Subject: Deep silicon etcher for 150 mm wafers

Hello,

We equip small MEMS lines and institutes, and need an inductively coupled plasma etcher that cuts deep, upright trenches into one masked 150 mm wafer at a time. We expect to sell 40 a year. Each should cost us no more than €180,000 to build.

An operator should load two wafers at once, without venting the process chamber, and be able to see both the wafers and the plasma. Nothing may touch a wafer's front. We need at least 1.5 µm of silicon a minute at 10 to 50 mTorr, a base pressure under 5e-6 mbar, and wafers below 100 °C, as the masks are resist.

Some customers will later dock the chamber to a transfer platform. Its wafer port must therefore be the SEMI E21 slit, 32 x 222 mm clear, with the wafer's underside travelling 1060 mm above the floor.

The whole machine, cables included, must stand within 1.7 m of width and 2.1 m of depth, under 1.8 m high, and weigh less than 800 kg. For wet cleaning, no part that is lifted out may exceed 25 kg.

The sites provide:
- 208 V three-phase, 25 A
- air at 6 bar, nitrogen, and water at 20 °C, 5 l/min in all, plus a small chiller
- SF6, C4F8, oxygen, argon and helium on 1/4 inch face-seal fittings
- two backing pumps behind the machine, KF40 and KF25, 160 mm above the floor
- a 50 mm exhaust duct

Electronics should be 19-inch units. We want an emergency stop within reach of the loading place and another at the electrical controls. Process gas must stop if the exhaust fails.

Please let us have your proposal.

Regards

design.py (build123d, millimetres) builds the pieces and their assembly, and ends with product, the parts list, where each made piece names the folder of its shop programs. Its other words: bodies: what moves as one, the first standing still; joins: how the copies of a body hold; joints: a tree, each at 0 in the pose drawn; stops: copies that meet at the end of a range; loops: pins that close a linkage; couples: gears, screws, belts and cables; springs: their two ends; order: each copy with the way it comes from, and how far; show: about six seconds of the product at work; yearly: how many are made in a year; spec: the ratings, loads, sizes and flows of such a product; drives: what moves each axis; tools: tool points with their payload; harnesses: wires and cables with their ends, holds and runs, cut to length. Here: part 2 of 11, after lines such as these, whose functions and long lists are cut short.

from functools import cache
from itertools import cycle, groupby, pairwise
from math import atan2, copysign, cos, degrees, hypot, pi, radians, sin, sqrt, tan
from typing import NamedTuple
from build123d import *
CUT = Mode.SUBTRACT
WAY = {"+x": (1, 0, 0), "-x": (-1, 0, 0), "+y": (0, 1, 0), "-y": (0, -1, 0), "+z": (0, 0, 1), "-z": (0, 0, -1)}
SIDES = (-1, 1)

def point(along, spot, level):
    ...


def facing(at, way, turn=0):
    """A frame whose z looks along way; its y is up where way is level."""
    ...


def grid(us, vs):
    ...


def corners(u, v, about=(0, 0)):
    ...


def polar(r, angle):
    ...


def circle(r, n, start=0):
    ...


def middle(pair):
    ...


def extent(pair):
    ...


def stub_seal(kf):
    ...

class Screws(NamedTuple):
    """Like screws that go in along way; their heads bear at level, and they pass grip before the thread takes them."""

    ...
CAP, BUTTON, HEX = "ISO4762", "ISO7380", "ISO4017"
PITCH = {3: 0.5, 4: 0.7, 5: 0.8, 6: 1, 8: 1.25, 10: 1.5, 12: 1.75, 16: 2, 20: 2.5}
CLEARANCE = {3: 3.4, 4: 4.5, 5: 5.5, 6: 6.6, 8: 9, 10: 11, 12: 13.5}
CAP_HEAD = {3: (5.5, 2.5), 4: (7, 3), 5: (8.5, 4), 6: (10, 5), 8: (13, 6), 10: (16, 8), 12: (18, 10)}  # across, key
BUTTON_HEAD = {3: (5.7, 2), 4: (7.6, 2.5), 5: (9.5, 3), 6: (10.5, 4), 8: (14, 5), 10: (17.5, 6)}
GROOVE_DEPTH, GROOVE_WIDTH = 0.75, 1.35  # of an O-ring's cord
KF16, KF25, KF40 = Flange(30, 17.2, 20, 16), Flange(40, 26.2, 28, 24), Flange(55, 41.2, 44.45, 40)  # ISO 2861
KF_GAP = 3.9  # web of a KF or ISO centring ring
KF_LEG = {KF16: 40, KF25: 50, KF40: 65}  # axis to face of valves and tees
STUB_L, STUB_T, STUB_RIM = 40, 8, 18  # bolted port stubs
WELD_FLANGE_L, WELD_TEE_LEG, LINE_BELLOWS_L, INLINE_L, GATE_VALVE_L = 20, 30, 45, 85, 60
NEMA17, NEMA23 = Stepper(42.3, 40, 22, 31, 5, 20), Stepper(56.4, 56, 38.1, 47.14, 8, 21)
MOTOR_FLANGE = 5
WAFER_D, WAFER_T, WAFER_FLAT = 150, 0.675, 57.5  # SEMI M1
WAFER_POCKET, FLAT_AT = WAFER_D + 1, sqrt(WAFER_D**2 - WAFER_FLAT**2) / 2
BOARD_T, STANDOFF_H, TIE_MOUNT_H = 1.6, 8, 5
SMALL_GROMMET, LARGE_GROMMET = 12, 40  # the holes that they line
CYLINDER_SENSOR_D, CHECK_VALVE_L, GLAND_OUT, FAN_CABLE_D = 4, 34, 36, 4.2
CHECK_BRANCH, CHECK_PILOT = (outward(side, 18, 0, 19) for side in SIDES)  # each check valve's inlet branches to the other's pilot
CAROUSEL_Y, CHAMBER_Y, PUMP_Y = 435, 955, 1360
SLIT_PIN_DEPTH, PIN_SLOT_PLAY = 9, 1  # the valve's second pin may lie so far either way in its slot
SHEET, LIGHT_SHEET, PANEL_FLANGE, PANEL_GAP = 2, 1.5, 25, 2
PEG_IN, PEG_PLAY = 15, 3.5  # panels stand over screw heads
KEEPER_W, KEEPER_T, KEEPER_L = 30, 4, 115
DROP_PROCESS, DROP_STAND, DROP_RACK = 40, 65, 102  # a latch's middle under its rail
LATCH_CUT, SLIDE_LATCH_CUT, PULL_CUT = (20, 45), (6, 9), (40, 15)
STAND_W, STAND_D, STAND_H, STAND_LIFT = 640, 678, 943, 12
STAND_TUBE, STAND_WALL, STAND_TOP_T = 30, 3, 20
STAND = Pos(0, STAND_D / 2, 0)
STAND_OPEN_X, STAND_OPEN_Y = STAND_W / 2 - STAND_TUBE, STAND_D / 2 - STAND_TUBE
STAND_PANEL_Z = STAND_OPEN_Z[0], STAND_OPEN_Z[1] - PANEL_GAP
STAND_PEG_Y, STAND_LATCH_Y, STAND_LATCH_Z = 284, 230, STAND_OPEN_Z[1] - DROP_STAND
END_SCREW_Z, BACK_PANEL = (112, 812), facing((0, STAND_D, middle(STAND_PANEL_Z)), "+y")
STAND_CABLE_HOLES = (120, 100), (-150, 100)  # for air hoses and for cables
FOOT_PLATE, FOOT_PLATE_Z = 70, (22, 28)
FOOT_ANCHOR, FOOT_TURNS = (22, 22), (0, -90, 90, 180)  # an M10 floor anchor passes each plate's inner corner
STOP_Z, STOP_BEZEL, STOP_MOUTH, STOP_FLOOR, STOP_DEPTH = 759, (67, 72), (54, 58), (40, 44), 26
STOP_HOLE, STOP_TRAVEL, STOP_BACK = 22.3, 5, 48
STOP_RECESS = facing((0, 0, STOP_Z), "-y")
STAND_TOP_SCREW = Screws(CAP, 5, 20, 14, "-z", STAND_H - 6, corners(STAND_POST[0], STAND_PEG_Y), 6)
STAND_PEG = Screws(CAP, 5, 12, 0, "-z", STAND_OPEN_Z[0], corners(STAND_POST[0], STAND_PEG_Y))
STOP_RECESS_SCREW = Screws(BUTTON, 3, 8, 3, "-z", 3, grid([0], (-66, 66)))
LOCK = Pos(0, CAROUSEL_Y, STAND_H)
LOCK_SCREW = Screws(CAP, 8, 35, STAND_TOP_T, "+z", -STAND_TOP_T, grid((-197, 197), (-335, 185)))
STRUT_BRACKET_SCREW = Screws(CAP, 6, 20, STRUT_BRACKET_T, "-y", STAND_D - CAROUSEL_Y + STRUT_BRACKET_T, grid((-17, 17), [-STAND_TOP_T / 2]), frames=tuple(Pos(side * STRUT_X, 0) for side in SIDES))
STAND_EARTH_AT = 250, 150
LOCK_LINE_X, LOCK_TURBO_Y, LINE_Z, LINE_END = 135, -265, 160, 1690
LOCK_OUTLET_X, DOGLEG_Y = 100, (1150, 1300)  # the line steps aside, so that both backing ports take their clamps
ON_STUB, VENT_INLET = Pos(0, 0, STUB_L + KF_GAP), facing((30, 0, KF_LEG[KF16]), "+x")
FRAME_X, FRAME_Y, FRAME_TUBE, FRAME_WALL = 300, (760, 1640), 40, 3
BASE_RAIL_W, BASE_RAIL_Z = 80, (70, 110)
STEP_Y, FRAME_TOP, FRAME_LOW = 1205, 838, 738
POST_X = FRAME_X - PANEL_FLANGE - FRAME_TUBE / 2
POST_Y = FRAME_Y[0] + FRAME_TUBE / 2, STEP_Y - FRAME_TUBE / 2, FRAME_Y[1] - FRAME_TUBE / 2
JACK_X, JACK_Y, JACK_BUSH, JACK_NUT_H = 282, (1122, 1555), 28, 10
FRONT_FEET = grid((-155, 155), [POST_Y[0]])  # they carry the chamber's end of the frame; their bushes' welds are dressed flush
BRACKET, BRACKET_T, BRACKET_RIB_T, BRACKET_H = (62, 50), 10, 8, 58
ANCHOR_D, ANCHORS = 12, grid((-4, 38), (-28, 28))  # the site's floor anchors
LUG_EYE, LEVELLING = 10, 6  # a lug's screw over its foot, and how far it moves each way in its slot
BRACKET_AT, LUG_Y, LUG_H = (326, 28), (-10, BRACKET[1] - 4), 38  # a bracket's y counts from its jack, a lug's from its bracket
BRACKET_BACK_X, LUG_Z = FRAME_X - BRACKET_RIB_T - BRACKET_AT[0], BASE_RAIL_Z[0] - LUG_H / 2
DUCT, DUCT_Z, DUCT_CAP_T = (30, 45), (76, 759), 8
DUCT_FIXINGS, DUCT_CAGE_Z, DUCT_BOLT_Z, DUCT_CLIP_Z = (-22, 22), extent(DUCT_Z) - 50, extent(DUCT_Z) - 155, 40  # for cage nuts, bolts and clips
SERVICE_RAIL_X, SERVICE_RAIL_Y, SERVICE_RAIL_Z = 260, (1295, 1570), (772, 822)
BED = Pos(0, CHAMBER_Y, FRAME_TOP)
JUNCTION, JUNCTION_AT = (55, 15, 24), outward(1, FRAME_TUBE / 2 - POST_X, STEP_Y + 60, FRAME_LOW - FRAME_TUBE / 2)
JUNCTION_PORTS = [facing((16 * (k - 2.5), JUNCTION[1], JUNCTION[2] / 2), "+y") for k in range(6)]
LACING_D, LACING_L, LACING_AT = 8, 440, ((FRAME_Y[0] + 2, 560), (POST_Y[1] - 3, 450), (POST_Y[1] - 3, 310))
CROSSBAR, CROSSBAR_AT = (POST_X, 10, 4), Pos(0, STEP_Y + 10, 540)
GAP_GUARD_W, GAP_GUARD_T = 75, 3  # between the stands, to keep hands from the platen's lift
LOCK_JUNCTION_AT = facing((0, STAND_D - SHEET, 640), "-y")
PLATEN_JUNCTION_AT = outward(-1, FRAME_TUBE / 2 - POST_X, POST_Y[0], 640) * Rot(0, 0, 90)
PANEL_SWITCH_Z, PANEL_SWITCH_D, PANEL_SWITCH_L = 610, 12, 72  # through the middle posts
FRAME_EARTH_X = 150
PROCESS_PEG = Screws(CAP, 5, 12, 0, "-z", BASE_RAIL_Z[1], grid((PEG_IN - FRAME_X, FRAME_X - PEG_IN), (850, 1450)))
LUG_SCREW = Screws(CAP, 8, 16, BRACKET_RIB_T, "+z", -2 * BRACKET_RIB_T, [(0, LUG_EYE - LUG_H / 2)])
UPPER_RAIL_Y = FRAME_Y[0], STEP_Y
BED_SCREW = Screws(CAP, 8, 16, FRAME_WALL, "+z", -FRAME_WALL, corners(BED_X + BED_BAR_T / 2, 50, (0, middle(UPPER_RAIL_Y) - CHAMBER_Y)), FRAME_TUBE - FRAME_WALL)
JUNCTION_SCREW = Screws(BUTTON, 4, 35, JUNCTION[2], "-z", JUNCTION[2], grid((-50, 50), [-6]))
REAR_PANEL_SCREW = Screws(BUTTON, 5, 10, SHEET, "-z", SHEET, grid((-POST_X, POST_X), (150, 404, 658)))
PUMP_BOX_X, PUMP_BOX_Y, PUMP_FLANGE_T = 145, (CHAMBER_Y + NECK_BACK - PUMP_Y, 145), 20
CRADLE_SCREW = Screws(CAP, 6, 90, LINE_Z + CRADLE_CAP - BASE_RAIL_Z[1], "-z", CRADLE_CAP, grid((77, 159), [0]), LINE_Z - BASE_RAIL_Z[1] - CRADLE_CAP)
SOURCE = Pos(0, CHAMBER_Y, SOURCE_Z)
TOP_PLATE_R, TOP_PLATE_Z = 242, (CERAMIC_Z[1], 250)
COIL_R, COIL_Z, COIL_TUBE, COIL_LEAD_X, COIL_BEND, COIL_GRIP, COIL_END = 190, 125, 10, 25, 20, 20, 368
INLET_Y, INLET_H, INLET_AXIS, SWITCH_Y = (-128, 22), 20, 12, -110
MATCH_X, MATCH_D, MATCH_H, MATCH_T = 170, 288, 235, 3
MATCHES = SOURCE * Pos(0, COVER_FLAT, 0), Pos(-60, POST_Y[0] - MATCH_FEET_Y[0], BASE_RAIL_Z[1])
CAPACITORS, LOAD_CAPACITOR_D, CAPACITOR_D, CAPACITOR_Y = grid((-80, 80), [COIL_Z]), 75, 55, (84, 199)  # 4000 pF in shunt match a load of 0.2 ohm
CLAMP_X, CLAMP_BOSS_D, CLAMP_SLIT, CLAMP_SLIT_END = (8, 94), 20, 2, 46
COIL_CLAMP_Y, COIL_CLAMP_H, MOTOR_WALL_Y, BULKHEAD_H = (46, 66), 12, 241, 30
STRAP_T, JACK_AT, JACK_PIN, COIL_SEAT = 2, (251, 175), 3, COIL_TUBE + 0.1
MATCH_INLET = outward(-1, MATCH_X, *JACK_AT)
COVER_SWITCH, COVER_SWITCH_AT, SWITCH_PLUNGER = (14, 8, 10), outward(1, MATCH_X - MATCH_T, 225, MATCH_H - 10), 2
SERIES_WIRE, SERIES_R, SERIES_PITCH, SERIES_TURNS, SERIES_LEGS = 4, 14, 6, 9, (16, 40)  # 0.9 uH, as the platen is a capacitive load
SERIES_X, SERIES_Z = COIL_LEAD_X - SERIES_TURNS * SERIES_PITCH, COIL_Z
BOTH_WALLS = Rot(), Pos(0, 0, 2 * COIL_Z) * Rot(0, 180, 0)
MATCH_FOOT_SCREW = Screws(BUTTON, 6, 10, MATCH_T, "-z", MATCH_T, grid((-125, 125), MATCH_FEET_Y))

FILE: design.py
MOTOR_WALL_SCREW = Screws(BUTTON, 4, 8, MATCH_T, "+x", -MATCH_X, grid([MOTOR_WALL_Y - 16], (COIL_Z - 18, COIL_Z + 18)), frames=BOTH_WALLS)
CAPACITOR_SCREW = Screws(CAP, 6, 35, 28, "+y", CAPACITOR_Y[0] - 28, CAPACITORS, CAPACITOR_Y[0] - 28 - COIL_CLAMP_Y[0])
INPUT_STRAP_SCREW = Screws(BUTTON, 4, 8, STRAP_T, "-y", CAPACITOR_Y[1] + STRAP_T, [(x, z + up) for x, z in CAPACITORS for up in (-18, 18)])
TUNING_MOTOR_SCREW = Screws(BUTTON, 3, 8, MATCH_T, "+y", MOTOR_WALL_Y - MATCH_T, [spot for at in CAPACITORS for spot in corners(NEMA17.pitch / 2, NEMA17.pitch / 2, at)])
COIL_CLAMP_SCREW = Screws(CAP, 4, 25, COIL_CLAMP_H + CLAMP_SLIT / 2, "-z", COIL_Z + COIL_CLAMP_H, [(side * 13.5, middle(COIL_CLAMP_Y) + side * 3.5) for side in SIDES])
EARTH_STRAP_SCREW = Screws(BUTTON, 4, 8, STRAP_T, "-z", COIL_Z + COIL_CLAMP_H + STRAP_T, [(-60, middle(COIL_CLAMP_Y))])
EARTH_WALL_SCREW = Screws(BUTTON, 4, 8, MATCH_T, "+x", -MATCH_X, [(middle(COIL_CLAMP_Y), COIL_Z + 30)])
RF_JACK_SCREW = Screws(BUTTON, 3, 8, 2, "-z", 2, corners(9.1, 9.1))
RF_SENSOR_SCREW = RF_JACK_SCREW._replace(kind=CAP, length=12, grip=2 + MATCH_T, frames=(MATCH_INLET,))
COVER_SWITCH_SCREW = Screws(BUTTON, 3, 8, MATCH_T, "-z", MATCH_T, [(-11.1, 5.1), (11.1, -5.1)], frames=(COVER_SWITCH_AT,))  # miniature switch, DIN 41635 A
OUTLET_PLATE_SCREW = Screws(BUTTON, 4, 8, MATCH_T, "+y", -MATCH_T, corners(53, 22, (0, COIL_Z)))
SERIES_COIL_SCREW = Screws(CAP, 5, 12, 2, "-z", SERIES_Z + SERIES_WIRE / 2 + 12, [(COIL_LEAD_X, middle(COIL_CLAMP_Y))])

# ======== Sizes: gas box; datum in the middle of the face that lies on the pump box, z to the rear; inside ========
GAS_BOX, GAS_BOX_D, GAS_HOOD, GAS_HOOD_D = (210, 242), 80, (165, 225), 100
GAS = facing((0, PUMP_Y + PUMP_BOX_Y[1], 1138), "+y")
GAS_PANEL_Z, GAS_AXIS = (SHEET, 10), 12.7
GAS_Z = GAS_PANEL_Z[1] + GAS_AXIS
GAS_LINES, HELIUM_LINE = (150, 70, -10, -90), -170  # SF6, C4F8, O2, argon
ALL_LINES = (*GAS_LINES, HELIUM_LINE)
GASKET_D, GASKET_T = 11.9, 0.7  # each female end keeps a nickel gasket in a retainer
MFC_X, MFC_L, GAS_VALVE_L, FILTER_L, GLAND_L = -42, 124, 71 + 2 * GASKET_T, 55, 27
FILTER_X = MFC_X - MFC_L / 2 - GAS_VALVE_L - FILTER_L / 2  # the filters' inlets stand out of the side wall
MANIFOLD_X, MANIFOLD_Y = MFC_X + MFC_L / 2 + GAS_VALVE_L + GLAND_L + 12, (-125, 175)
GAS_RISER_X, GAS_CROSSING_Y, GAS_BEND, GAS_GROMMET = -192, 215, 19, facing((-165, -GAS_BOX[1], 31), "-y")
FACE_SEAL, FACE_SEAL_PITCH, FACE_SEAL_DEEP, GAS_TUBE, GAS_WALL, GAS_BORE = 14.29, 1.411, 12.7 - GASKET_T, 6.35, 0.9, 4.6  # 1/4 inch face seal, 9/16-18
EXHAUST_D, EXHAUST_SWITCH_AT, GAS_SOCKET_AT = 50, (190, 108), (190, 56)
MFC_FEET, MFC_PLATE_T = [(-30, -20), (30, 20)], 5
DUMP_PORT, PURGE_INLET, PURGE_Y = facing((0, -26, 0), "-y"), facing((0, -26, 24), "-y"), -50
GAS_OUTLET = (GAS * Pos(MANIFOLD_X, MANIFOLD_Y[1], GAS_Z)).position
INLET_STUB = SOURCE * facing((0, INLET_Y[1], TOP_PLATE_Z[1] + INLET_AXIS), "+y")
GAS_NUT = INLET_STUB * Pos(0, 0, GLAND_L)
GAS_BOX_SCREW = Screws(CAP, 6, 20, GAS_PANEL_Z[1], "-z", GAS_PANEL_Z[1], grid((-100, 100), (-130, -50)))
FLOW_CONTROLLER_SCREW = Screws(CAP, 4, 12, MFC_PLATE_T, "-z", GAS_PANEL_Z[1] + MFC_PLATE_T, [(MFC_X + u, y + v) for y in ALL_LINES for u, v in MFC_FEET])
MANIFOLD_SCREW = Screws(BUTTON, 4, 8, 3.5, "+z", GAS_PANEL_Z[1] - 3.5, grid([MANIFOLD_X], (-110, 110)), 4.5)
GAS_DOOR_SCREW = Screws(BUTTON, 4, 8, SHEET, "+x", -GAS_BOX[0], grid((-200, 200), [GAS_BOX_D - 14]), frames=(Rot(), Rot(0, 0, 180)))
EXHAUST_SWITCH_SCREW = Screws(BUTTON, 3, 8, SHEET, "-z", SHEET, grid([EXHAUST_SWITCH_AT[0]], (EXHAUST_SWITCH_AT[1] - 20, EXHAUST_SWITCH_AT[1] + 20)))

# ======== Sizes: rack; datum on the floor under its middle ========
RACK_W, RACK_D, RACK_Z = 600, 570, (10, 1636)
RACK = Pos(792, 280, 0)
BEZEL_W, BEZEL_D = 45, 40
RACK_OPEN_X, RACK_OPEN_Y, RACK_OPEN_Z = RACK_W / 2 - BEZEL_W, RACK_D / 2 - BEZEL_D, (RACK_Z[0] + BEZEL_W, RACK_Z[1] - BEZEL_W)
VENT_H, VENT_FLANGE, VENT_FIELDS, VENT_PITCH, RACK_PEG_Y = 102, 30, 8, 54, 180
MID_RAIL_Z = 820, 860
LOWER_PANEL_Z, UPPER_PANEL_Z = (RACK_Z[0] + VENT_H, MID_RAIL_Z[0] - PANEL_GAP), (MID_RAIL_Z[1], RACK_Z[1] - VENT_H - PANEL_GAP)
RACK_FEET = corners(RACK_OPEN_X - FOOT_PLATE / 2, RACK_OPEN_Y - FOOT_PLATE / 2)
RACK_ANCHORS = corners(RACK_OPEN_X - FOOT_PLATE / 2 - FOOT_ANCHOR[0], RACK_OPEN_Y - FOOT_PLATE / 2 - FOOT_ANCHOR[1])
UNIT, FRONT_W, FRONT_HOLES, FRONT_T = 44.45, 482.6, 465.1, 3  # EIA-310
FRONT_Y, STRIP_W, STRIP_T = 30 - RACK_D / 2, 30, 4
STRIP_Y = FRONT_Y + FRONT_T + STRIP_T / 2
ROW_UNITS = {"generators": 4, "control": 6.5, "pressure": 2, "spare": 1, "turbo": 3, "heaters": 6, "computer": 4, "branch": 4, "mains": 4}
ROW_Z = {row: RACK_OPEN_Z[0] + 2 + UNIT * (sum(list(ROW_UNITS.values())[:k]) + units / 2) for k, (row, units) in enumerate(ROW_UNITS.items())}
ROW = {row: RACK * facing((0, FRONT_Y, z), "-y") for row, z in ROW_Z.items()}
ROW_HOLE = {row: units * UNIT / 2 - (6.35 if units < 3 else 38.1) for row, units in ROW_UNITS.items()}
RUNNER_X, RUNNER_Z, RUNNER_LEG, RUNNER_T = 228, (70, ROW_Z["computer"] - 87), 40, 3
GENERATORS, GENERATOR, GENERATOR_JACK = grid((-106, 106), [-15]), (102, 210, 133), (60, 90)
CHASSIS_X, CHASSIS_Z, CHASSIS_LIP, POWER_HALF, CRATE_HALF = 205, (-FRONT_T - 260, -FRONT_T), 20, 2 * UNIT - 6, 3 * UNIT - 6
CHASSIS_BACK = CHASSIS_Z[0] + SHEET
PULL_X, PULL_PITCH, PULL_OUT = 215, 88, 42
PULL_Y = {"mains": -22, "branch": -6, "heaters": -78, "control": -82}
POLE, BREAKER_X, BREAKER_Y = 17.8, 24, {"mains": 5, "branch": 14}
BREAKER_POLES = {"mains": (3, 3, 3, 3, 3, 3), "branch": (3, 2, 2, 2, 2, 2, 2, 2, 1)}
BREAKER_AMPS = {3: 20, 2: 10, 1: 25}  # by their poles
DIN_HOLE_X, DIN_PILLAR_L = 170, 60
DIN_FRONT = [ROW[row] * Pos(BREAKER_X, y, -FRONT_T - DIN_PILLAR_L - 1) for row, y in BREAKER_Y.items()]
DIN_BACK = [ROW[row] * Pos(0, 0, CHASSIS_BACK) for row in BREAKER_Y]
DIN_GEAR = {  # width, height and depth
    "Mains terminals": (100, 55, 45), "Main contactor": (55, 80, 105), "Control supply": (100, 90, 115), "Safety relay": (22.5, 90, 105), "Stepper driver": (35, 85, 90), "Control terminals": (78, 55, 45),
}
DIN_NOSE, BREAKER_H, BREAKER_TERMINAL_Z, COMB_POLES = 8, 85, 32, 15
ISOLATOR_AT, ISOLATOR_CUT = (100, 44), (22, 18)  # in the back of the mains chassis, inside the rear door
RACK_BAR_X, RACK_BAR_Y, RACK_BAR_Z, RACK_BAR_W = RACK_W / 2 - VENT_FLANGE - LACING_D / 2, -50, (100, 1546), 12
RELIEF_BAR_AT = RACK * Pos(0, -STRIP_Y - STRIP_T / 2 - CROSSBAR[1], 200)  # takes the pull of the cables that leave the rack
TIE_X, POWER_LANES, CRATE_LANES = range(-160, 161, 80), (-78, -108), (-140, -175)  # on the chassis floors: mains, then signals
LAMP_X, LAMP_Y, RESET_Y = -176, {"mains": (50, 12, -24), "branch": (19, -13)}, 54
BAY, PLATE_T, PLATE_SPLIT, CRATE_SCREW_Y = 68.5, 2.5, 19, 115
HEATER_PLATE, CONTROL_PLATE = 131, 142
BAY_X = [BAY * (k - 2.5) for k in range(6)]
HEATER_FACE, CONTROL_FACE = ROW["heaters"] * Pos(0, 0, PLATE_T), ROW["control"] * Pos(0, 0, PLATE_T)
LAMP_CUT, CONTROLLER_CUT, DISPLAY_CUT, METER_CUT, ROCKER_CUT, TOGGLE_CUT, SOCKET_CUT = (8, 8), (22.5, 22.5), (22.5, 11), (15, 6.5), (9, 19), (4.5, 4.5), (5, 14)
CONTROLLERS_AT, DISPLAY_AT, METER_AT, TOGGLE_AT = [(-132, -20), (BAY_X[3], 70)], (BAY_X[4], 77), (-30, 96), (-40, -77)
ROCKERS_AT, KEYS_AT, RACK_STOP_AT, GRIP_AT = grid(BAY_X[3:5], [-42]), [(-135, 87), (BAY_X[5], -67)], (BAY_X[5], 0), (-130, -72)
KEY_HOLE = 16
KEY_STRAP_L, KEY_RING_R, KEY_RING_WIRE, KEY_EYE = 33, 10, 1.5, 5
BEHIND = {  # how far each unit reaches behind its face
    "Green lamp": 30, "Reset button": 30, "Hour meter": 30, "Small switch": 16, "Data socket": 14, "Rocker switch": 40, "Key switch": 25, "Service socket": 25, "Test socket": 25, "Main isolator": 60, "Stop button body": STOP_BACK,
    "Temperature controller": 84, "Small temperature controller": 84, "Turbo controller": 260, "Pressure controller": 230, "Computer case": 450,
}
CONTROL_METER_AT, ROUND_SOCKET_AT, DATA_SOCKETS_AT, TEST_SOCKET_AT = (175, 77), (178, -47), grid((160, 190), [15]), (-150, 22)
CARD_HOLE, TOGGLE_CARD, METER_CARD = 3, corners(24, 42, (BAY_X[2], -59)), corners(24, 16, CONTROL_METER_AT)  # small fixing holes in the plates
TRIMMER_HOLES, SPARE_HOLE_AT, MAINS_HOLES = [(-150, 38), (-95, 14)], (-27, 8), grid([-148], (50, 12))
TURBO_FACE, TURBO_CUT, TURBO_FACE_AT = (102, 56), (94, 48), (10, 0)
PRESSURE_FACE, PRESSURE_CUT, PRESSURE_FACE_AT = (112, 42), (98, 36), (112, 0)
CARD = 50, 80  # Eurocard, 100 x 160
CARD_PLUGS = {"J1": (28, -66), "J2": (-17, -66)}
INTERLOCK_BOARD_AT = [ROW["heaters"] * Pos(0, 0, CHASSIS_BACK)]
CARD_X = -130, 0, 130
OUTPUT_BOARDS_AT = [ROW["control"] * Pos(x, 0, CHASSIS_BACK) for x in CARD_X]
COMPUTER_DOOR, COMPUTER_BEZEL = ((2, 205), (-52, 78)), 20
COMPUTER_PANE = (-165, -34), (-25, 62)
COMPUTER_HINGE = COMPUTER_DOOR[1][0] + 3, COMPUTER_BEZEL - 2
STOPS = STOP_RECESS * Pos(0, 0, -STOP_DEPTH), HEATER_FACE * Pos(*RACK_STOP_AT)
RACK_DOOR_SIZE, RACK_DOOR_OUT, DOOR_GRIP = (RACK_OPEN_X + 10, extent(RACK_OPEN_Z) / 2 + 10), 21, 58
DOOR_NOTCH = 200, 190  # the door swings clear of the cables
RACK_DOOR = RACK * facing((0, RACK_D / 2 + RACK_DOOR_OUT, middle(RACK_Z)), "+y")
DOOR_HINGES, DOOR_LOCK = [RACK_DOOR * Pos(-RACK_DOOR_SIZE[0] - 7, y, 7 - RACK_DOOR_OUT) for y in (-550, 550)], RACK_DOOR * Pos(RACK_OPEN_X - STRIP_W - 25, 0, 0)
RACK_SCREW = Screws(BUTTON, 6, 10, FRONT_T, "+y", FRONT_Y, [spot for row, z in ROW_Z.items() for spot in corners(FRONT_HOLES / 2, ROW_HOLE[row], (0, z))])
RACK_PEG = Screws(CAP, 4, 12, 0, "-z", 0, corners(RACK_W / 2 - PEG_IN, RACK_PEG_Y), frames=(Pos(0, 0, LOWER_PANEL_Z[0]), Pos(0, 0, UPPER_PANEL_Z[0])))
PULL_SCREW = Screws(BUTTON, 5, 10, FRONT_T, "+z", -FRONT_T, corners(PULL_X, PULL_PITCH / 2))
CHASSIS_SCREW = Screws(BUTTON, 4, 8, FRONT_T, "-z", 0, grid((-120, 160), (-71, 71)))
CHASSIS_LID_SCREW = Screws(BUTTON, 4, 8, SHEET, "-y", 0, grid((-170, 170), [CHASSIS_Z[0] + 13]))
DIN_PILLAR_SCREW = Screws(BUTTON, 4, 8, FRONT_T, "-z", 1 + DIN_PILLAR_L + FRONT_T, grid((-DIN_HOLE_X, DIN_HOLE_X), [0]))
FRONT_RAIL_SCREW = Screws(BUTTON, 4, 8, 1, "+z", 0, DIN_PILLAR_SCREW.spots)
BACK_RAIL_SCREW = Screws(BUTTON, 4, 8, 1, "-z", 1, DIN_PILLAR_SCREW.spots)
CRATE_SCREW = Screws(CAP, 3, 12, PLATE_T + FRONT_T, "-z", PLATE_T, grid(BAY_X, (-CRATE_SCREW_Y, CRATE_SCREW_Y)))
CONTROL_PLATE_SCREW = Screws(CAP, 3, 12, PLATE_T, "-z", PLATE_T, grid(BAY_X, (-135, 135)))
GRIP_SCREW = Screws(BUTTON, 4, 8, PLATE_T, "+z", 0, grid((GRIP_AT[0] - 38, GRIP_AT[0] + 38), [GRIP_AT[1]]))
TURBO_CONTROLLER_SCREW = Screws(BUTTON, 3, 8, 3, "-z", 3, corners(98, 52, TURBO_FACE_AT))
PRESSURE_CONTROLLER_SCREW = Screws(CAP, 4, 12, 2, "-z", 2, corners(105, 34, PRESSURE_FACE_AT))
GENERATOR_SCREW = Screws(BUTTON, 5, 10, SHEET, "+z", RUNNER_Z[0], [spot for at in GENERATORS for spot in corners(60, 170, at)[::3]])
SHELF_SCREW = Screws(BUTTON, 5, 10, SHEET, "-z", RUNNER_Z[0] + SHEET, corners(RUNNER_X - RUNNER_LEG / 2, 236))


# ======== Features; each works on the piece that is being built ========
def span(size):
    return sorted(size) if isinstance(size, (tuple, list)) else (-size, size)


def about(centre, half):
    return centre - half, centre + half


def across(along, reach):
    return Plane(point(along, (0, 0), span(reach)[0]), WAY["+y" if along == "x" else "+x"], WAY["-y" if along == "y" else "+" + along])


def pull(sketch, along, reach, mode):
    extrude(sketch, extent(span(reach)), dir=WAY["+" + along], mode=mode)


def block(x, y, z, r=0, along="z", mode=Mode.ADD):
    """An extruded rectangle, with corners of r."""
    u, v, reach = {"x": (y, z, x), "y": (x, z, y), "z": (x, y, z)}[along]
    pads(along, [(middle(span(u)), middle(span(v)))], (extent(span(u)) / 2, extent(span(v)) / 2), reach, r, mode)


def pads(along, spots, half, reach, r=0, mode=Mode.ADD):
    with BuildSketch(across(along, reach)) as outline:
        with Locations(*spots):
            RectangleRounded(2 * half[0], 2 * half[1], r) if r else Rectangle(2 * half[0], 2 * half[1])
    pull(outline.sketch, along, reach, mode)


def prism(along, points, reach, mode=Mode.ADD):
    """An extruded polygon; a third number rounds that corner."""
    with BuildSketch(across(along, reach)) as outline:
        Polygon(*[p[:2] for p in points], align=None)
        for u, v, r in [p for p in points if len(p) == 3]:
            fillet(outline.vertices().sort_by_distance((u, v, 0))[0], r)
    pull(outline.sketch, along, reach, mode)


def rods(along, spots, d, reach, mode=Mode.ADD):
    with BuildSketch(across(along, reach)) as outline:
        with Locations(*spots):
            Circle(d / 2)
    pull(outline.sketch, along, reach, mode)


def holes(along, spots, d, reach):
    rods(along, spots, d, reach, CUT)


def hole_and_slot(along, spots, d, reach):
    """Seats for two locating pins side by side: the hole gives the place, and the slot only the angle."""
    with BuildSketch(across(along, reach)) as outline:
        with Locations(spots[0]):
            Circle(d / 2)
        with Locations(spots[1]):
            SlotCenterToCenter(2 * PIN_SLOT_PLAY, d)
    pull(outline.sketch, along, reach, CUT)


def disc(d, z, mode=Mode.ADD):
    rods("z", [(0, 0)], d, z, mode)


def bore(d, z):
    disc(d, z, CUT)


def ring(inside, outside, z, mode=Mode.ADD):
    low, high = span(z)
    turned([(inside / 2, low), (outside / 2, low), (outside / 2, high), (inside / 2, high)], mode=mode)


def hexagon(flats, z, mode=Mode.ADD):
    with BuildSketch(across("z", z)) as outline:
        RegularPolygon(flats / 2, 6, major_radius=False)
    pull(outline.sketch, "z", z, mode)


def turned(profile, frame=Location(), mode=Mode.ADD):
    """A profile of (radius, z), revolved about the frame's z."""
    with BuildSketch(Plane(frame * Plane.XZ.location)) as outline:
        Polygon(*profile, align=None)
    revolve(outline.sketch.faces(), frame.z_axis, mode=mode)


def folded(along, line, t, reach):
    """Sheet of thickness t on the left of a line of square turns, bent to an inside radius of t."""
    ways = [(Vector(*b) - Vector(*a)).normalized() for a, b in zip(line, line[1:])]
    near, far = [], []
    for (u, v), before, after in zip(line, [ways[0], *ways], [*ways, ways[-1]]):
        bend = before.cross(after).Z
        way = before + after if bend else before
        near.append((u, v, t * (1.5 + bend / 2)) if bend else (u, v))
        far.append((u - t * way.Y, v + t * way.X, t * (1.5 - bend / 2))[: 3 if bend else 2])
    prism(along, near + far[::-1], reach)


def tray(x, y, face, rim, t):
    """A sheet whose outside lies at z = face, with four flanges that reach to z = rim."""
    (x0, x1), (y0, y1), way = span(x), span(y), 1 if rim > face else -1
    folded("y", [(x0, rim), (x0, face), (x1, face), (x1, rim)][::way], t, (y0 + 2 * t, y1 - 2 * t))
    folded("x", [(y0, rim), (y0, face), (y1, face), (y1, rim)][::way], t, (x0 + 2 * t, x1 - 2 * t))


def box_tube(x, y, z, along, wall):
    block(x, y, z, wall, along)
    block(*[size if axis == along else (span(size)[0] + wall, span(size)[1] - wall) for axis, size in zip("xyz", (x, y, z))], mode=CUT)


def drilled(frames, d, z):
    with Locations(*[frame * Pos(0, 0, middle(z)) for frame in frames]):
        Cylinder(d / 2, extent(z), mode=CUT)


def clear(screws, frames=None):
    """Clearance holes, and counterbores where the heads are sunk."""
    drilled(screws.seats(frames), CLEARANCE[screws.d], (-screws.grip - 0.1, 0.1))
    if screws.sink:
        drilled(screws.seats(frames), CAP_HEAD[screws.d][0] + 1, (0, screws.sink))


def tap(screws, frames=None, further=0):
    drilled(screws.seats(frames), screws.d, (-screws.length - 2 * PITCH[screws.d] - further, 0.1 - screws.grip))


def seen_from(datum, *frames):
    return [datum.inverse() * frame for frame in frames]


def groove(seal):
    """The ring lies on the inner wall, where the air outside pushes it."""
    with BuildSketch(Plane(seal.frame)) as outline:
        for more, mode in (((2 * GROOVE_WIDTH - 1) * seal.cord, Mode.ADD), (-seal.cord, CUT)):
            RectangleRounded(seal.width + more, seal.height + more, seal.r + more / 2, mode=mode) if seal.r else Circle((seal.width + more) / 2, mode=mode)
    extrude(outline.sketch, -GROOVE_DEPTH * seal.cord, mode=CUT)


def trace_channel(arcs, lines, width, z):
    """A milled channel of arcs about the axis (radius, start, sweep) and of straight runs."""
    with BuildSketch(across("z", z)) as channel:
        for r, start, turn in arcs:
            SlotArc(Edge.make_three_point_arc(*[polar(r, start + turn * k / 2) for k in range(3)]), width)
        for a, b in lines:
            SlotCenterPoint([middle(pair) for pair in zip(a, b)], b, width)
    pull(channel.sketch, "z", z, CUT)


def stud_profile(d, root, tip):
    """A threaded stud from its shoulder to its tip, with a relief and a lead-in."""
    step, neck = copysign(PITCH[d], tip - root), d / 2 - 0.75 * PITCH[d]
    return [(neck, root), (neck, root + 2 * step), (d / 2, root + 2 * step), (d / 2, tip - 0.75 * step), (neck, tip), (0, tip)]


def bent_tube(points, radius, d, inside=0):
    with BuildLine() as path:
        FilletPolyline(*points, radius=radius)
    with BuildSketch(Plane(points[0], z_dir=Vector(points[1]) - Vector(points[0]))) as section:
        Circle(d / 2)
        if inside:
            Circle(inside / 2, mode=CUT)
    sweep(section.sketch, path.wire())


def kf_end(kf, frame, length):
    """An ISO 2861 flange whose face looks out along the frame's z, with its tube behind it."""
    back = 3 + tan(radians(15)) * (kf.outside - kf.tube) / 2
    steps = [(kf.bore, 2.5), (kf.recess, 2.5), (kf.recess, 0), (kf.outside, 0), (kf.outside, 3), (kf.tube, back), (kf.tube, length), (kf.bore, length)]
    turned([(d / 2, -z) for d, z in steps], frame)


def stub_screws(kf):
    return Screws(CAP, 4, 16, STUB_T, "-z", STUB_T, circle(kf.bore / 2 + STUB_RIM - 5, 4))


def port(kf, frame, depth):
    """The bore and tapped holes under a port stub."""
    drilled([frame], kf.bore, (-depth, 0))
    tap(stub_screws(kf), [frame])


def board_holes(half):
    return corners(half[0] - 5, half[1] - 5)


# ======== Standard parts ========
@cache
def make_screw(kind, d, length):
    with BuildPart() as screw:
        shank = [(0, -length), (0.4 * d, -length), (d / 2, 0.1 * d - length), (d / 2, 0)]
        if kind == CAP:
            (head, key), high = CAP_HEAD[d], d
            turned([*shank, (head / 2, 0), (head / 2, 0.9 * d), (0.45 * head, d), (0, d)])
        elif kind == HEX:
            turned([*shank, (0, 0)])
            hexagon(1.6 * d, (0, 0.64 * d))
        else:
            (head, key), high = BUTTON_HEAD[d], 0.55 * d
            turned([*shank, (head / 2, 0), (head / 2, 0.15 * high), (0.42 * head, 0.55 * high), (0.62 * key, high), (0, high)])
        if kind != HEX:
            hexagon(key, (0.45 * high, high), CUT)
    return screw.part


def make_thin_nut(d, flats):
    with BuildPart() as nut:
        hexagon(flats, (0, d / 2))
        turned([(d / 2, 0), (0.47 * flats, 0), (0.47 * flats + 0.4 * d, d / 4), (0.47 * flats, d / 2), (d / 2, d / 2)], mode=Mode.INTERSECT)
    return nut.part


def make_o_ring(seal):
    with BuildPart() as o_ring:
        if seal.r:
            with BuildSketch(mode=Mode.PRIVATE) as course:
                RectangleRounded(seal.width, seal.height, seal.r)
            path = course.sketch.wire()
            with BuildSketch(Plane(path @ 0, z_dir=path % 0)):
                Circle(seal.cord / 2)
            sweep(path=path)
        else:
            Torus(seal.width / 2, seal.cord / 2)
    return o_ring.part


def make_dowel(d, length):
    with BuildPart() as dowel:
        turned([(0, 0), (d / 2 - 0.4, 0), (d / 2, 1), (d / 2, length - 1), (d / 2 - 0.4, length), (0, length)])
    return dowel.part


def make_sleeve(inside, outside, length):
    with BuildPart() as sleeve:
        ring(inside, outside, (0, length))
    return sleeve.part


def make_centring_ring(kf):
    with BuildPart() as centring_ring:
        ring(kf.bore, kf.recess - 0.2, 4)
        ring(kf.bore, kf.recess + 1, KF_GAP / 2)
    return centring_ring.part


def make_centring_seal(kf, cord=5):
    with BuildPart() as seal:
        Torus((kf.recess + 1 + cord) / 2, cord / 2)
    return seal.part


def clamp_half(kf, side):
    r, inside = kf.outside / 2, kf.tube / 2 + 1.5
    disc(kf.outside + 15, 8)
    block((-r - 14, r + 22), 6, 6, 2)  # hinge and lugs
    flank = [(radius, 4.95 + (r - radius) * tan(radians(15))) for radius in (inside, r + 2)]
    turned([(0, 8), (inside, 8), *flank, *[(radius, -z) for radius, z in flank[::-1]], (inside, -8), (0, -8)], mode=CUT)
    block(2 * kf.outside, (0, -side * kf.outside), 8, mode=CUT)
    block((0, 2 * kf.outside), 1, 8, mode=CUT)


def make_clamp_jaw(kf):
    with BuildPart() as jaw:
        clamp_half(kf, -1)
    return jaw.part


def make_clamp_nut_jaw(kf):
    with BuildPart() as jaw:
        clamp_half(kf, 1)
        rods("y", [(kf.outside / 2 + 15, 0)], 8, (-1, 22))
        block(about(kf.outside / 2 + 15, 2), (14, 26), 12, 3, "x")  # wing nut
    return jaw.part


def make_weld_flange(kf):
    with BuildPart() as flange:
        kf_end(kf, Rot(180, 0, 0), WELD_FLANGE_L)
    return flange.part


def make_port_stub(kf):
    with BuildPart() as stub:
        kf_end(kf, Pos(0, 0, STUB_L), STUB_L)
        ring(kf.bore, kf.bore + 2 * STUB_RIM, (0, STUB_T))
        groove(stub_seal(kf))
        clear(stub_screws(kf))
    return stub.part


def make_port_stub_kf16():
    return make_port_stub(KF16)


def make_port_stub_kf25():
    return make_port_stub(KF25)


def make_port_stub_kf40():
    return make_port_stub(KF40)


def make_angle_valve(kf):
    with BuildPart() as valve:
        leg, body = KF_LEG[kf], kf.tube + 15
        disc(body, (leg - kf.tube / 2 - 6, 3 * leg + 10))
        kf_end(kf, Rot(180, 0, 0), leg)
        kf_end(kf, facing((leg, 0, leg), "+x"), leg)
        bore(kf.bore, (2, leg + kf.bore / 2 + 4))
        holes("x", [(0, leg)], kf.bore - 1, (0, leg))
        ring(body - 4, body, about(2 * leg - 10, 2), CUT)  # the air cylinder stands over this neck
    return valve.part


def make_stepper_case(motor):
    with BuildPart() as case:
        half, bolts = motor.side / 2, corners(motor.pitch / 2, motor.pitch / 2)
        block(half, half, (-motor.length, 0), 4)
        disc(motor.pilot, (0, 1.6))
        if motor is NEMA23:
            pads("z", corners(half, half), (9.5, 9.5), (-motor.length, -MOTOR_FLANGE), 4, CUT)
            holes("z", bolts, 5, (-MOTOR_FLANGE, 0))
        else:
            holes("z", bolts, 3, (-6, 0))
        bore(motor.shaft + 0.1, (6 - motor.length, 2))
        bore(half + 0.6, (9.9 - motor.length, -9.9))
    return case.part


def make_stepper_shaft(motor):
    with BuildPart() as stepper_shaft:
        disc(motor.shaft, (7 - motor.length, motor.out))
        disc(motor.side / 2, (10 - motor.length, -10))
    return stepper_shaft.part


def make_coupling(d, length, lower, upper):
    with BuildPart() as coupling:
        disc(d, length / 2)
        bore(lower, (-length / 2, 0))
        bore(upper, (0, length / 2))
        ring(d - 3, d, length / 8, CUT)
    return coupling.part


def make_cylinder_case(ram):
    with BuildPart() as case:
        block(ram.side / 2, ram.side / 2, (0, ram.length), ram.side / 12)
        bore(ram.bore, (ram.cap, ram.length - ram.cap))
        bore(ram.rod + 0.1, (ram.cap, ram.length))
        drilled(ram.ports, 4, (ram.bore / 2 - ram.side / 2 - 3, 0))
        drilled(ram.ports, ram.thread, (-7, 0))
        drilled([ram.sensor], CYLINDER_SENSOR_D, span(ram.length))
        for end in ((0, 2 * ram.thread), (ram.length - 2 * ram.thread, ram.length)):
            holes("z", corners(ram.pitch / 2, ram.pitch / 2), ram.thread, end)
    return case.part


def make_cylinder_rod(ram):
    with BuildPart() as cylinder_rod:
        tip = ram.length + ram.out
        disc(ram.bore - 0.1, (ram.cap, ram.cap + 10))
        disc(ram.rod, (ram.cap, tip))
        if ram.stud:
            disc(ram.rod_thread, (tip, tip + ram.stud))
        else:
            bore(ram.rod_thread, (tip - 2 * ram.rod_thread, tip))
    return cylinder_rod.part


def make_cylinder_sensor():
    with BuildPart() as sensor:
        disc(CYLINDER_SENSOR_D, 14)
        block((0, 4), 0.9, (6, 12))
        block((2, 6), 2, (5, 13))  # cable outlet
    return sensor.part


def make_pilot_check_valve():
    with BuildPart() as valve:
        turned([(2, -6), (5, -6), (5, 0), (9, 0), (9, 26), (5, 28), (5, CHECK_VALVE_L), (2, CHECK_VALVE_L)])
        hexagon(19, (1, 8))
        reach, _, level = CHECK_PILOT.position
        rods("x", [(0, level)], 10, reach)
        bore(4, CHECK_VALVE_L)
        drilled([CHECK_BRANCH, CHECK_PILOT], 4, (-12, 0))  # push-in sockets
        drilled([CHECK_BRANCH], 2.5, (-reach, 0))
    return valve.part


def make_grommet(hole, wall):
    with BuildPart() as grommet:
        lip = hole + min(6, hole / 4)
        ring(hole - 4, lip, (-wall - 2, 2))
        ring(hole, lip, (-wall, 0), CUT)
        fillet(grommet.edges().group_by(Axis.Z)[0] + grommet.edges().group_by(Axis.Z)[-1], 1.2)
    return grommet.part


def make_vent_valve():
    with BuildPart() as valve:
        leg, body = KF_LEG[KF16], KF16.tube + 15
        disc(body, (leg - 16, 3 * leg + 10))
        kf_end(KF16, Rot(180, 0, 0), leg)
        turned([(0, -14), (7, -14), (7, -6), (5.5, -6), (5.5, 0), (0, 0)], VENT_INLET)
        bore(KF16.bore, (2, leg + 12))
        drilled([VENT_INLET], 4, (-VENT_INLET.position.X, 0))
        ring(body - 4, body, about(2 * leg - 10, 2), CUT)  # the air cylinder stands over this neck
    return valve.part


def make_standoff():
    with BuildPart() as standoff:
        hexagon(5.5, (0, STANDOFF_H))
        disc(3, (-3, 0))
        top = STANDOFF_H + BOARD_T
        turned([(0, STANDOFF_H), (1.5, STANDOFF_H), (1.5, top), (2, top), (1, top + 3.5), (0, top + 3.5)])
        block(0.5, 3, (STANDOFF_H - 3, top + 4), mode=CUT)  # the split barb locks the board
    return standoff.part


def make_board(half):
    with BuildPart() as board:
        block(*half, (0, BOARD_T), 2)
        holes("z", board_holes(half), 3.2, (0, BOARD_T))
    return board.part


def make_wafer():
    with BuildPart() as wafer:
        disc(WAFER_D, (0, WAFER_T))
        block(WAFER_D, (-WAFER_D, -FLAT_AT), 1, mode=CUT)
    return wafer.part

# ======== Lock stand ========
def make_stand_post():
    with BuildPart() as post:
        box_tube(STAND_TUBE / 2, STAND_TUBE / 2, (0, STAND_H - STAND_TOP_T - STAND_LIFT), "z", STAND_WALL)
        holes("x", [(0, z - STAND_LIFT) for z in END_SCREW_Z], CLEARANCE[4], STAND_TUBE)
    return post.part


def make_stand_cross_rail():
    with BuildPart() as rail:
        box_tube(STAND_OPEN_X, STAND_TUBE / 2, STAND_TUBE / 2, "x", STAND_WALL)
    return rail.part


def make_stand_side_rail():
    with BuildPart() as rail:
        box_tube(STAND_TUBE / 2, STAND_OPEN_Y, STAND_TUBE / 2, "y", STAND_WALL)
        holes("z", grid([0], span(STAND_PEG_Y)), 5, (0, STAND_TUBE))
    return rail.part


def make_foot_plate():
    with BuildPart() as plate:
        block(FOOT_PLATE / 2, FOOT_PLATE / 2, (0, extent(FOOT_PLATE_Z)), 3)
        holes("z", [FOOT_ANCHOR], CLEARANCE[10], 10)
        bore(10, 10)
    return plate.part


def make_levelling_foot():
    with BuildPart() as foot:
        turned([(0, 0), (20, 0), (20, 4), (8, 8), (5, 8), (5, 45), (0, 45)])
    return foot.part


def make_latch_keeper():
    with BuildPart() as keeper:
        block(KEEPER_W / 2, (-KEEPER_L, 0), (-KEEPER_T, 0))
        holes("z", grid([0], (-DROP_PROCESS, -DROP_STAND, -DROP_RACK)), 6, KEEPER_T)
    return keeper.part


def make_stand_top():
    with BuildPart() as top:
        block(STAND_W / 2, (-CAROUSEL_Y, STAND_D - CAROUSEL_Y), (-STAND_TOP_T, 0), 2)
        chamfer(top.edges().group_by(Axis.Z)[-1], 1)
        block(180, (-338, 206), (-STAND_TOP_T, 0), 20, mode=CUT)  # the lock's drives and ports hang through here
        clear(STAND_TOP_SCREW, seen_from(LOCK, STAND))
        clear(LOCK_SCREW)
        tap(STRUT_BRACKET_SCREW)
        holes("z", [STAND_EARTH_AT], 6, (-STAND_TOP_T, 12 - STAND_TOP_T))
    return top.part


def end_panel():
    tray(STAND_OPEN_X, extent(STAND_PANEL_Z) / 2, 0, -PANEL_FLANGE, SHEET)
    holes("x", [(z - middle(STAND_PANEL_Z), -STAND_TUBE / 2) for z in END_SCREW_Z], 4, STAND_W)


def make_front_panel():
    with BuildPart() as panel:
        end_panel()
        up = STOP_Z - middle(STAND_PANEL_Z)
        block(STOP_MOUTH[0] + 3, about(up, STOP_MOUTH[1] + 3), SHEET, 5, mode=CUT)
        tap(STOP_RECESS_SCREW, [Pos(0, up)])
    return panel.part


def make_stand_back_panel():
    with BuildPart() as panel:
        end_panel()
        block((LOCK_OUTLET_X - 2 * LOCK_LINE_X - 30, 30 - LOCK_LINE_X), about(LINE_Z - middle(STAND_PANEL_Z), 30), SHEET, 25, mode=CUT)  # vacuum line
        holes("z", STAND_CABLE_HOLES, LARGE_GROMMET, SHEET)
        tap(JUNCTION_SCREW, seen_from(BACK_PANEL, LOCK_JUNCTION_AT))
    return panel.part


def peg_holes(pegs, reach):
    holes("y", [(y, -PEG_IN) for x, y in pegs.spots if x > 0], CAP_HEAD[pegs.d][0] + PEG_PLAY, reach)


def hung_panel(half, heights, pegs, latches, cut):
    tray(half, extent(heights) / 2, 0, -PANEL_FLANGE, LIGHT_SHEET)
    peg_holes(pegs, (-extent(heights), 0))
    pads("z", [(u, z - middle(heights)) for u, z in latches], cut, SHEET, 2, CUT)


def make_stand_side_panel():
    with BuildPart() as panel:
        hung_panel(STAND_OPEN_Y - PANEL_GAP, STAND_PANEL_Z, STAND_PEG, grid(span(STAND_LATCH_Y), [STAND_LATCH_Z]), LATCH_CUT)
    return panel.part


def latch_barrel(cut):
    block(cut[0] - 0.2, cut[1] - 0.2, (1 - PANEL_FLANGE, 0), 2)
    disc(6, (-PANEL_FLANGE - 8, 0))


def make_panel_latch():
    with BuildPart() as latch:
        prism("z", [(-27, -62, 25), (27, -62, 25), (27, 58, 8), (-27, 58, 8)], (0, 4))
        chamfer(latch.edges().group_by(Axis.Z)[-1], 1.5)
        latch_barrel(LATCH_CUT)
        block(17, (20, 42), (-12, 4), 3, mode=CUT)  # finger well
        block(17, (-46, 16), (4, 5), 6)  # lever
        block(5, (-38, -10), (3, 5), 4, mode=CUT)
    return latch.part


def make_stop_recess():
    with BuildPart() as recess:
        block(*STOP_BEZEL, (0, 3), 10)
        for wall, mode in ((PLATE_T, Mode.ADD), (0, CUT)):
            for z, half in ((3, STOP_MOUTH), (-STOP_DEPTH - wall, STOP_FLOOR)):
                with BuildSketch(Plane.XY.offset(z)):
                    RectangleRounded(2 * (half[0] + wall), 2 * (half[1] + wall), 4 + wall)
            loft(ruled=True, mode=mode)
        bore(STOP_HOLE, (-STOP_DEPTH - PLATE_T, 0))
        clear(STOP_RECESS_SCREW)
    return recess.part


def make_stop_button_body():
    with BuildPart() as body:
        turned([(0, -STOP_BACK), (11, -STOP_BACK), (11, 1), (15, 1), (15, 12), (0, 12)])
        bore(12.1, (-10, 12))
        bore(16.2, (-12 - STOP_TRAVEL, -8))
    return body.part


def make_stop_button_head():
    with BuildPart() as head:
        turned([(0, -12), (8, -12), (8, -8), (6, -8), (6, 12 + STOP_TRAVEL), (17, 12 + STOP_TRAVEL), (21, 21), (20, 37), (0, 39)])
        fillet(head.edges().filter_by(GeomType.CIRCLE).sort_by(Axis.Z)[-1], 4)
    return head.part


# ======== Process stand ========
def make_base_rail():
    with BuildPart() as rail:
        box_tube(BASE_RAIL_W / 2, (0, extent(FRAME_Y)), FRAME_TUBE / 2, "y", FRAME_WALL)
        holes("z", [(JACK_X - FRAME_X + BASE_RAIL_W / 2, y - FRAME_Y[0]) for y in JACK_Y], JACK_BUSH, FRAME_TUBE)
        holes("x", [(y - FRAME_Y[0], 0) for y in JACK_Y], 8, (0, BASE_RAIL_W))
        holes("z", [(BASE_RAIL_W / 2 - PEG_IN, y - FRAME_Y[0]) for x, y in PROCESS_PEG.spots if x > 0], 5, FRAME_TUBE)
    return rail.part


def sill():
    box_tube(FRAME_X - BASE_RAIL_W, FRAME_TUBE / 2, FRAME_TUBE / 2, "x", FRAME_WALL)
    holes("z", [(MATCHES[1].position.X + x, 0) for x, y in MATCH_FOOT_SCREW.spots[::2]], 6, (0, FRAME_TUBE))


def make_front_sill():
    with BuildPart() as member:
        sill()
        holes("z", [(x, 0) for x, _ in FRONT_FEET], JACK_BUSH, FRAME_TUBE)
    return member.part


def make_rear_sill():
    with BuildPart() as rear_sill:
        sill()
        holes("z", CRADLE_SCREW.spots, 6, (0, FRAME_TUBE))
    return rear_sill.part


def make_frame_post():
    with BuildPart() as post:
        box_tube(FRAME_TUBE / 2, FRAME_TUBE / 2, (0, FRAME_TOP - FRAME_TUBE - BASE_RAIL_Z[1]), "z", FRAME_WALL)
        tap(JUNCTION_SCREW, seen_from(Pos(POST_X, POST_Y[0], BASE_RAIL_Z[1]), PLATEN_JUNCTION_AT))
        holes("x", [(0, PANEL_SWITCH_Z - BASE_RAIL_Z[1])], PANEL_SWITCH_D, FRAME_TUBE)
    return post.part


def make_rear_post():
    with BuildPart() as post:
        box_tube(FRAME_TUBE / 2, FRAME_TUBE / 2, (0, FRAME_LOW - FRAME_TUBE - BASE_RAIL_Z[1]), "z", FRAME_WALL)
        holes("y", [(0, z - BASE_RAIL_Z[1]) for x, z in REAR_PANEL_SCREW.spots if x > 0], 5, (0, FRAME_TUBE))
    return post.part


def make_upper_rail():
    with BuildPart() as rail:
        box_tube(FRAME_TUBE / 2, extent(UPPER_RAIL_Y) / 2, FRAME_TUBE / 2, "y", FRAME_WALL)
        clear(BED_SCREW, seen_from(Pos(POST_X, middle(UPPER_RAIL_Y), FRAME_TOP - FRAME_TUBE / 2), BED))  # the heads pass the lower wall
    return rail.part


def make_rear_rail():
    with BuildPart() as rail:
        box_tube(FRAME_TUBE / 2, (0, FRAME_Y[1] - STEP_Y), FRAME_TUBE / 2, "y", FRAME_WALL)
        tap(JUNCTION_SCREW, seen_from(Pos(-POST_X, STEP_Y, FRAME_LOW - FRAME_TUBE / 2), JUNCTION_AT))
    return rail.part


def make_junction_box():
    with BuildPart() as box:
        block(*JUNCTION[:2], (0, JUNCTION[2]), 3)
        drilled(JUNCTION_PORTS, 8, (-8, 0))  # M8 sockets
        clear(JUNCTION_SCREW)
    return box.part


def make_frame_tie():
    with BuildPart() as tie:
        box_tube(POST_X - FRAME_TUBE / 2, FRAME_TUBE / 2, FRAME_TUBE / 2, "x", FRAME_WALL)
        holes("y", [(FRAME_EARTH_X, 0)], 6, (-FRAME_TUBE, 0))
    return tie.part


def make_lacing_bar():
    with BuildPart() as bar:
        rods("y", [(0, 0)], LACING_D, (0, LACING_L))
    return bar.part


def make_lacing_crossbar():
    with BuildPart() as bar:
        block(*CROSSBAR[:2], (0, CROSSBAR[2]))
        holes("z", grid([15 * (k + 0.5) for k in range(-14, 14)], [0]), CLEARANCE[6], CROSSBAR[2])  # for cable ties
    return bar.part


def make_gap_guard():
    with BuildPart() as guard:
        block(GAP_GUARD_T / 2, (-GAP_GUARD_W, 0), (0, FRAME_TOP - FRAME_TUBE - BASE_RAIL_Z[1]))
    return guard.part


def make_panel_switch():
    with BuildPart() as switch:
        disc(PANEL_SWITCH_D, (-PANEL_SWITCH_L, -6))
        disc(6, (-6, 0))  # the plunger, held in by the panel
        hexagon(17, (LIGHT_SHEET - PANEL_FLANGE, LIGHT_SHEET - PANEL_FLANGE + 4))  # lock nut
    return switch.part


def make_tie_mount():
    with BuildPart() as mount:
        block(9.5, 9.5, (0, 1.5), 2)
        block(4, 6, (0, TIE_MOUNT_H), 1)
        block(4, 3, (1.5, TIE_MOUNT_H - 1.2), mode=CUT)
    return mount.part


def make_jack_bush():
    with BuildPart() as bush:
        ring(20, JACK_BUSH - 0.1, (0, FRAME_TUBE))
    return bush.part


def make_jack_screw():
    with BuildPart() as jack_screw:
        disc(20, (0, 95))
        pads("x", grid(span(11.5), [43.5]), (3, 5), 12, mode=CUT)  # flats for a spanner of 17
        hexagon(30, (BASE_RAIL_Z[0] - BRACKET_T - JACK_NUT_H, BASE_RAIL_Z[0] - BRACKET_T))  # lock nut
    return jack_screw.part


def make_front_foot():
    with BuildPart() as foot:
        turned([(0, 0), (30, 0), (30, 6), (14, 16), (10, 16), (10, 105), (0, 105)])
        hexagon(24, (16, 28))
        hexagon(30, (BASE_RAIL_Z[0] - JACK_NUT_H, BASE_RAIL_Z[0]))  # lock nut
    return foot.part


def make_bracket_base():
    with BuildPart() as base:
        block(*BRACKET, (0, BRACKET_T), 4)
        holes("z", ANCHORS, CLEARANCE[ANCHOR_D], (0, BRACKET_T))
    return base.part


def make_bracket_rib():
    with BuildPart() as rib:
        nose, notch = BRACKET_BACK_X + BRACKET_RIB_T + 1, BRACKET_H - LUG_H  # the frame's lug drops in behind the nose
        prism("y", [(BRACKET_BACK_X, 0), (56, 0), (56, 4), (nose + 11, BRACKET_H), (nose, BRACKET_H), (nose, notch, 1), (BRACKET_BACK_X, notch)], BRACKET_RIB_T / 2)
    return rib.part


def make_bracket_back():
    with BuildPart() as back:
        block(BRACKET_RIB_T / 2, (-BRACKET_RIB_T / 2, LUG_Y[1]), (0, BRACKET_H))
        half, eye = CLEARANCE[LUG_SCREW.d] / 2, BASE_RAIL_Z[0] - LUG_H + LUG_EYE - BRACKET_T
        block(BRACKET_RIB_T, about(middle(LUG_Y), half), about(eye, LEVELLING + half), 4, "x", CUT)  # the closed slot holds the frame down
    return back.part


def make_anchor_lug():
    with BuildPart() as lug:
        block(extent(LUG_Y) / 2, LUG_H / 2, (-BRACKET_RIB_T, 0))
        tap(LUG_SCREW)
    return lug.part


def make_base_rail_cap():
    with BuildPart() as cap:
        block(BASE_RAIL_W / 2, (-FRAME_WALL, 0), FRAME_TUBE / 2, FRAME_WALL, "y")
    return cap.part


def make_bracket_socket():
    with BuildPart() as socket:
        ring(20.2, 32, (0, 36))
        chamfer(socket.edges().group_by(Axis.Z)[-1].sort_by(SortBy.RADIUS)[-1], 2)
    return socket.part


def make_service_duct():
    with BuildPart() as duct:
        box_tube(*DUCT, (0, extent(DUCT_Z)), "z", SHEET)
        pads("x", grid(DUCT_FIXINGS, [DUCT_CAGE_Z]), (6, 6), (-DUCT[0], 0), 2, CUT)
        holes("x", grid(DUCT_FIXINGS, [DUCT_BOLT_Z]), 9, (-DUCT[0], 0))
        holes("x", grid(DUCT_FIXINGS, [DUCT_CLIP_Z]), CLEARANCE[5], (-DUCT[0], 0))
        holes("y", grid([0], (120, 560)), 25, (0, DUCT[1]))  # the site's lines pass in and out
    return duct.part


def make_duct_cap():
    with BuildPart() as cap:
        block(*DUCT, (0, DUCT_CAP_T), 3)
        chamfer(cap.edges().group_by(Axis.Z)[-1], 1.5)
        block(DUCT[0] - SHEET, DUCT[1] - SHEET, (-14, 0))
        block(DUCT[0] - 5, DUCT[1] - 5, (-14, 0), mode=CUT)
        holes("z", grid([0], DUCT_FIXINGS), 10, (DUCT_CAP_T - 2, DUCT_CAP_T))  # knock-outs
    return cap.part


def make_duct_tab():
    with BuildPart() as tab:
        block((0, 60), 18, (0, 6), 2)
    return tab.part


def make_service_rail():
    with BuildPart() as rail:
        box_tube(15, (0, extent(SERVICE_RAIL_Y)), (0, extent(SERVICE_RAIL_Z)), "y", FRAME_WALL)
    return rail.part


def make_service_rail_cap():
    with BuildPart() as cap:
        block(15, (-FRAME_WALL, 0), (0, extent(SERVICE_RAIL_Z)), FRAME_WALL, "y")
    return cap.part


def make_service_rail_end():
    with BuildPart() as end:
        block(15, (0, 6), (0, SERVICE_RAIL_Z[1] - FRAME_LOW + 4), 3, "y")
    return end.part


def make_service_rail_leg():
    with BuildPart() as leg:
        block(3, 30, (0, SERVICE_RAIL_Z[0] - FRAME_LOW))
    return leg.part
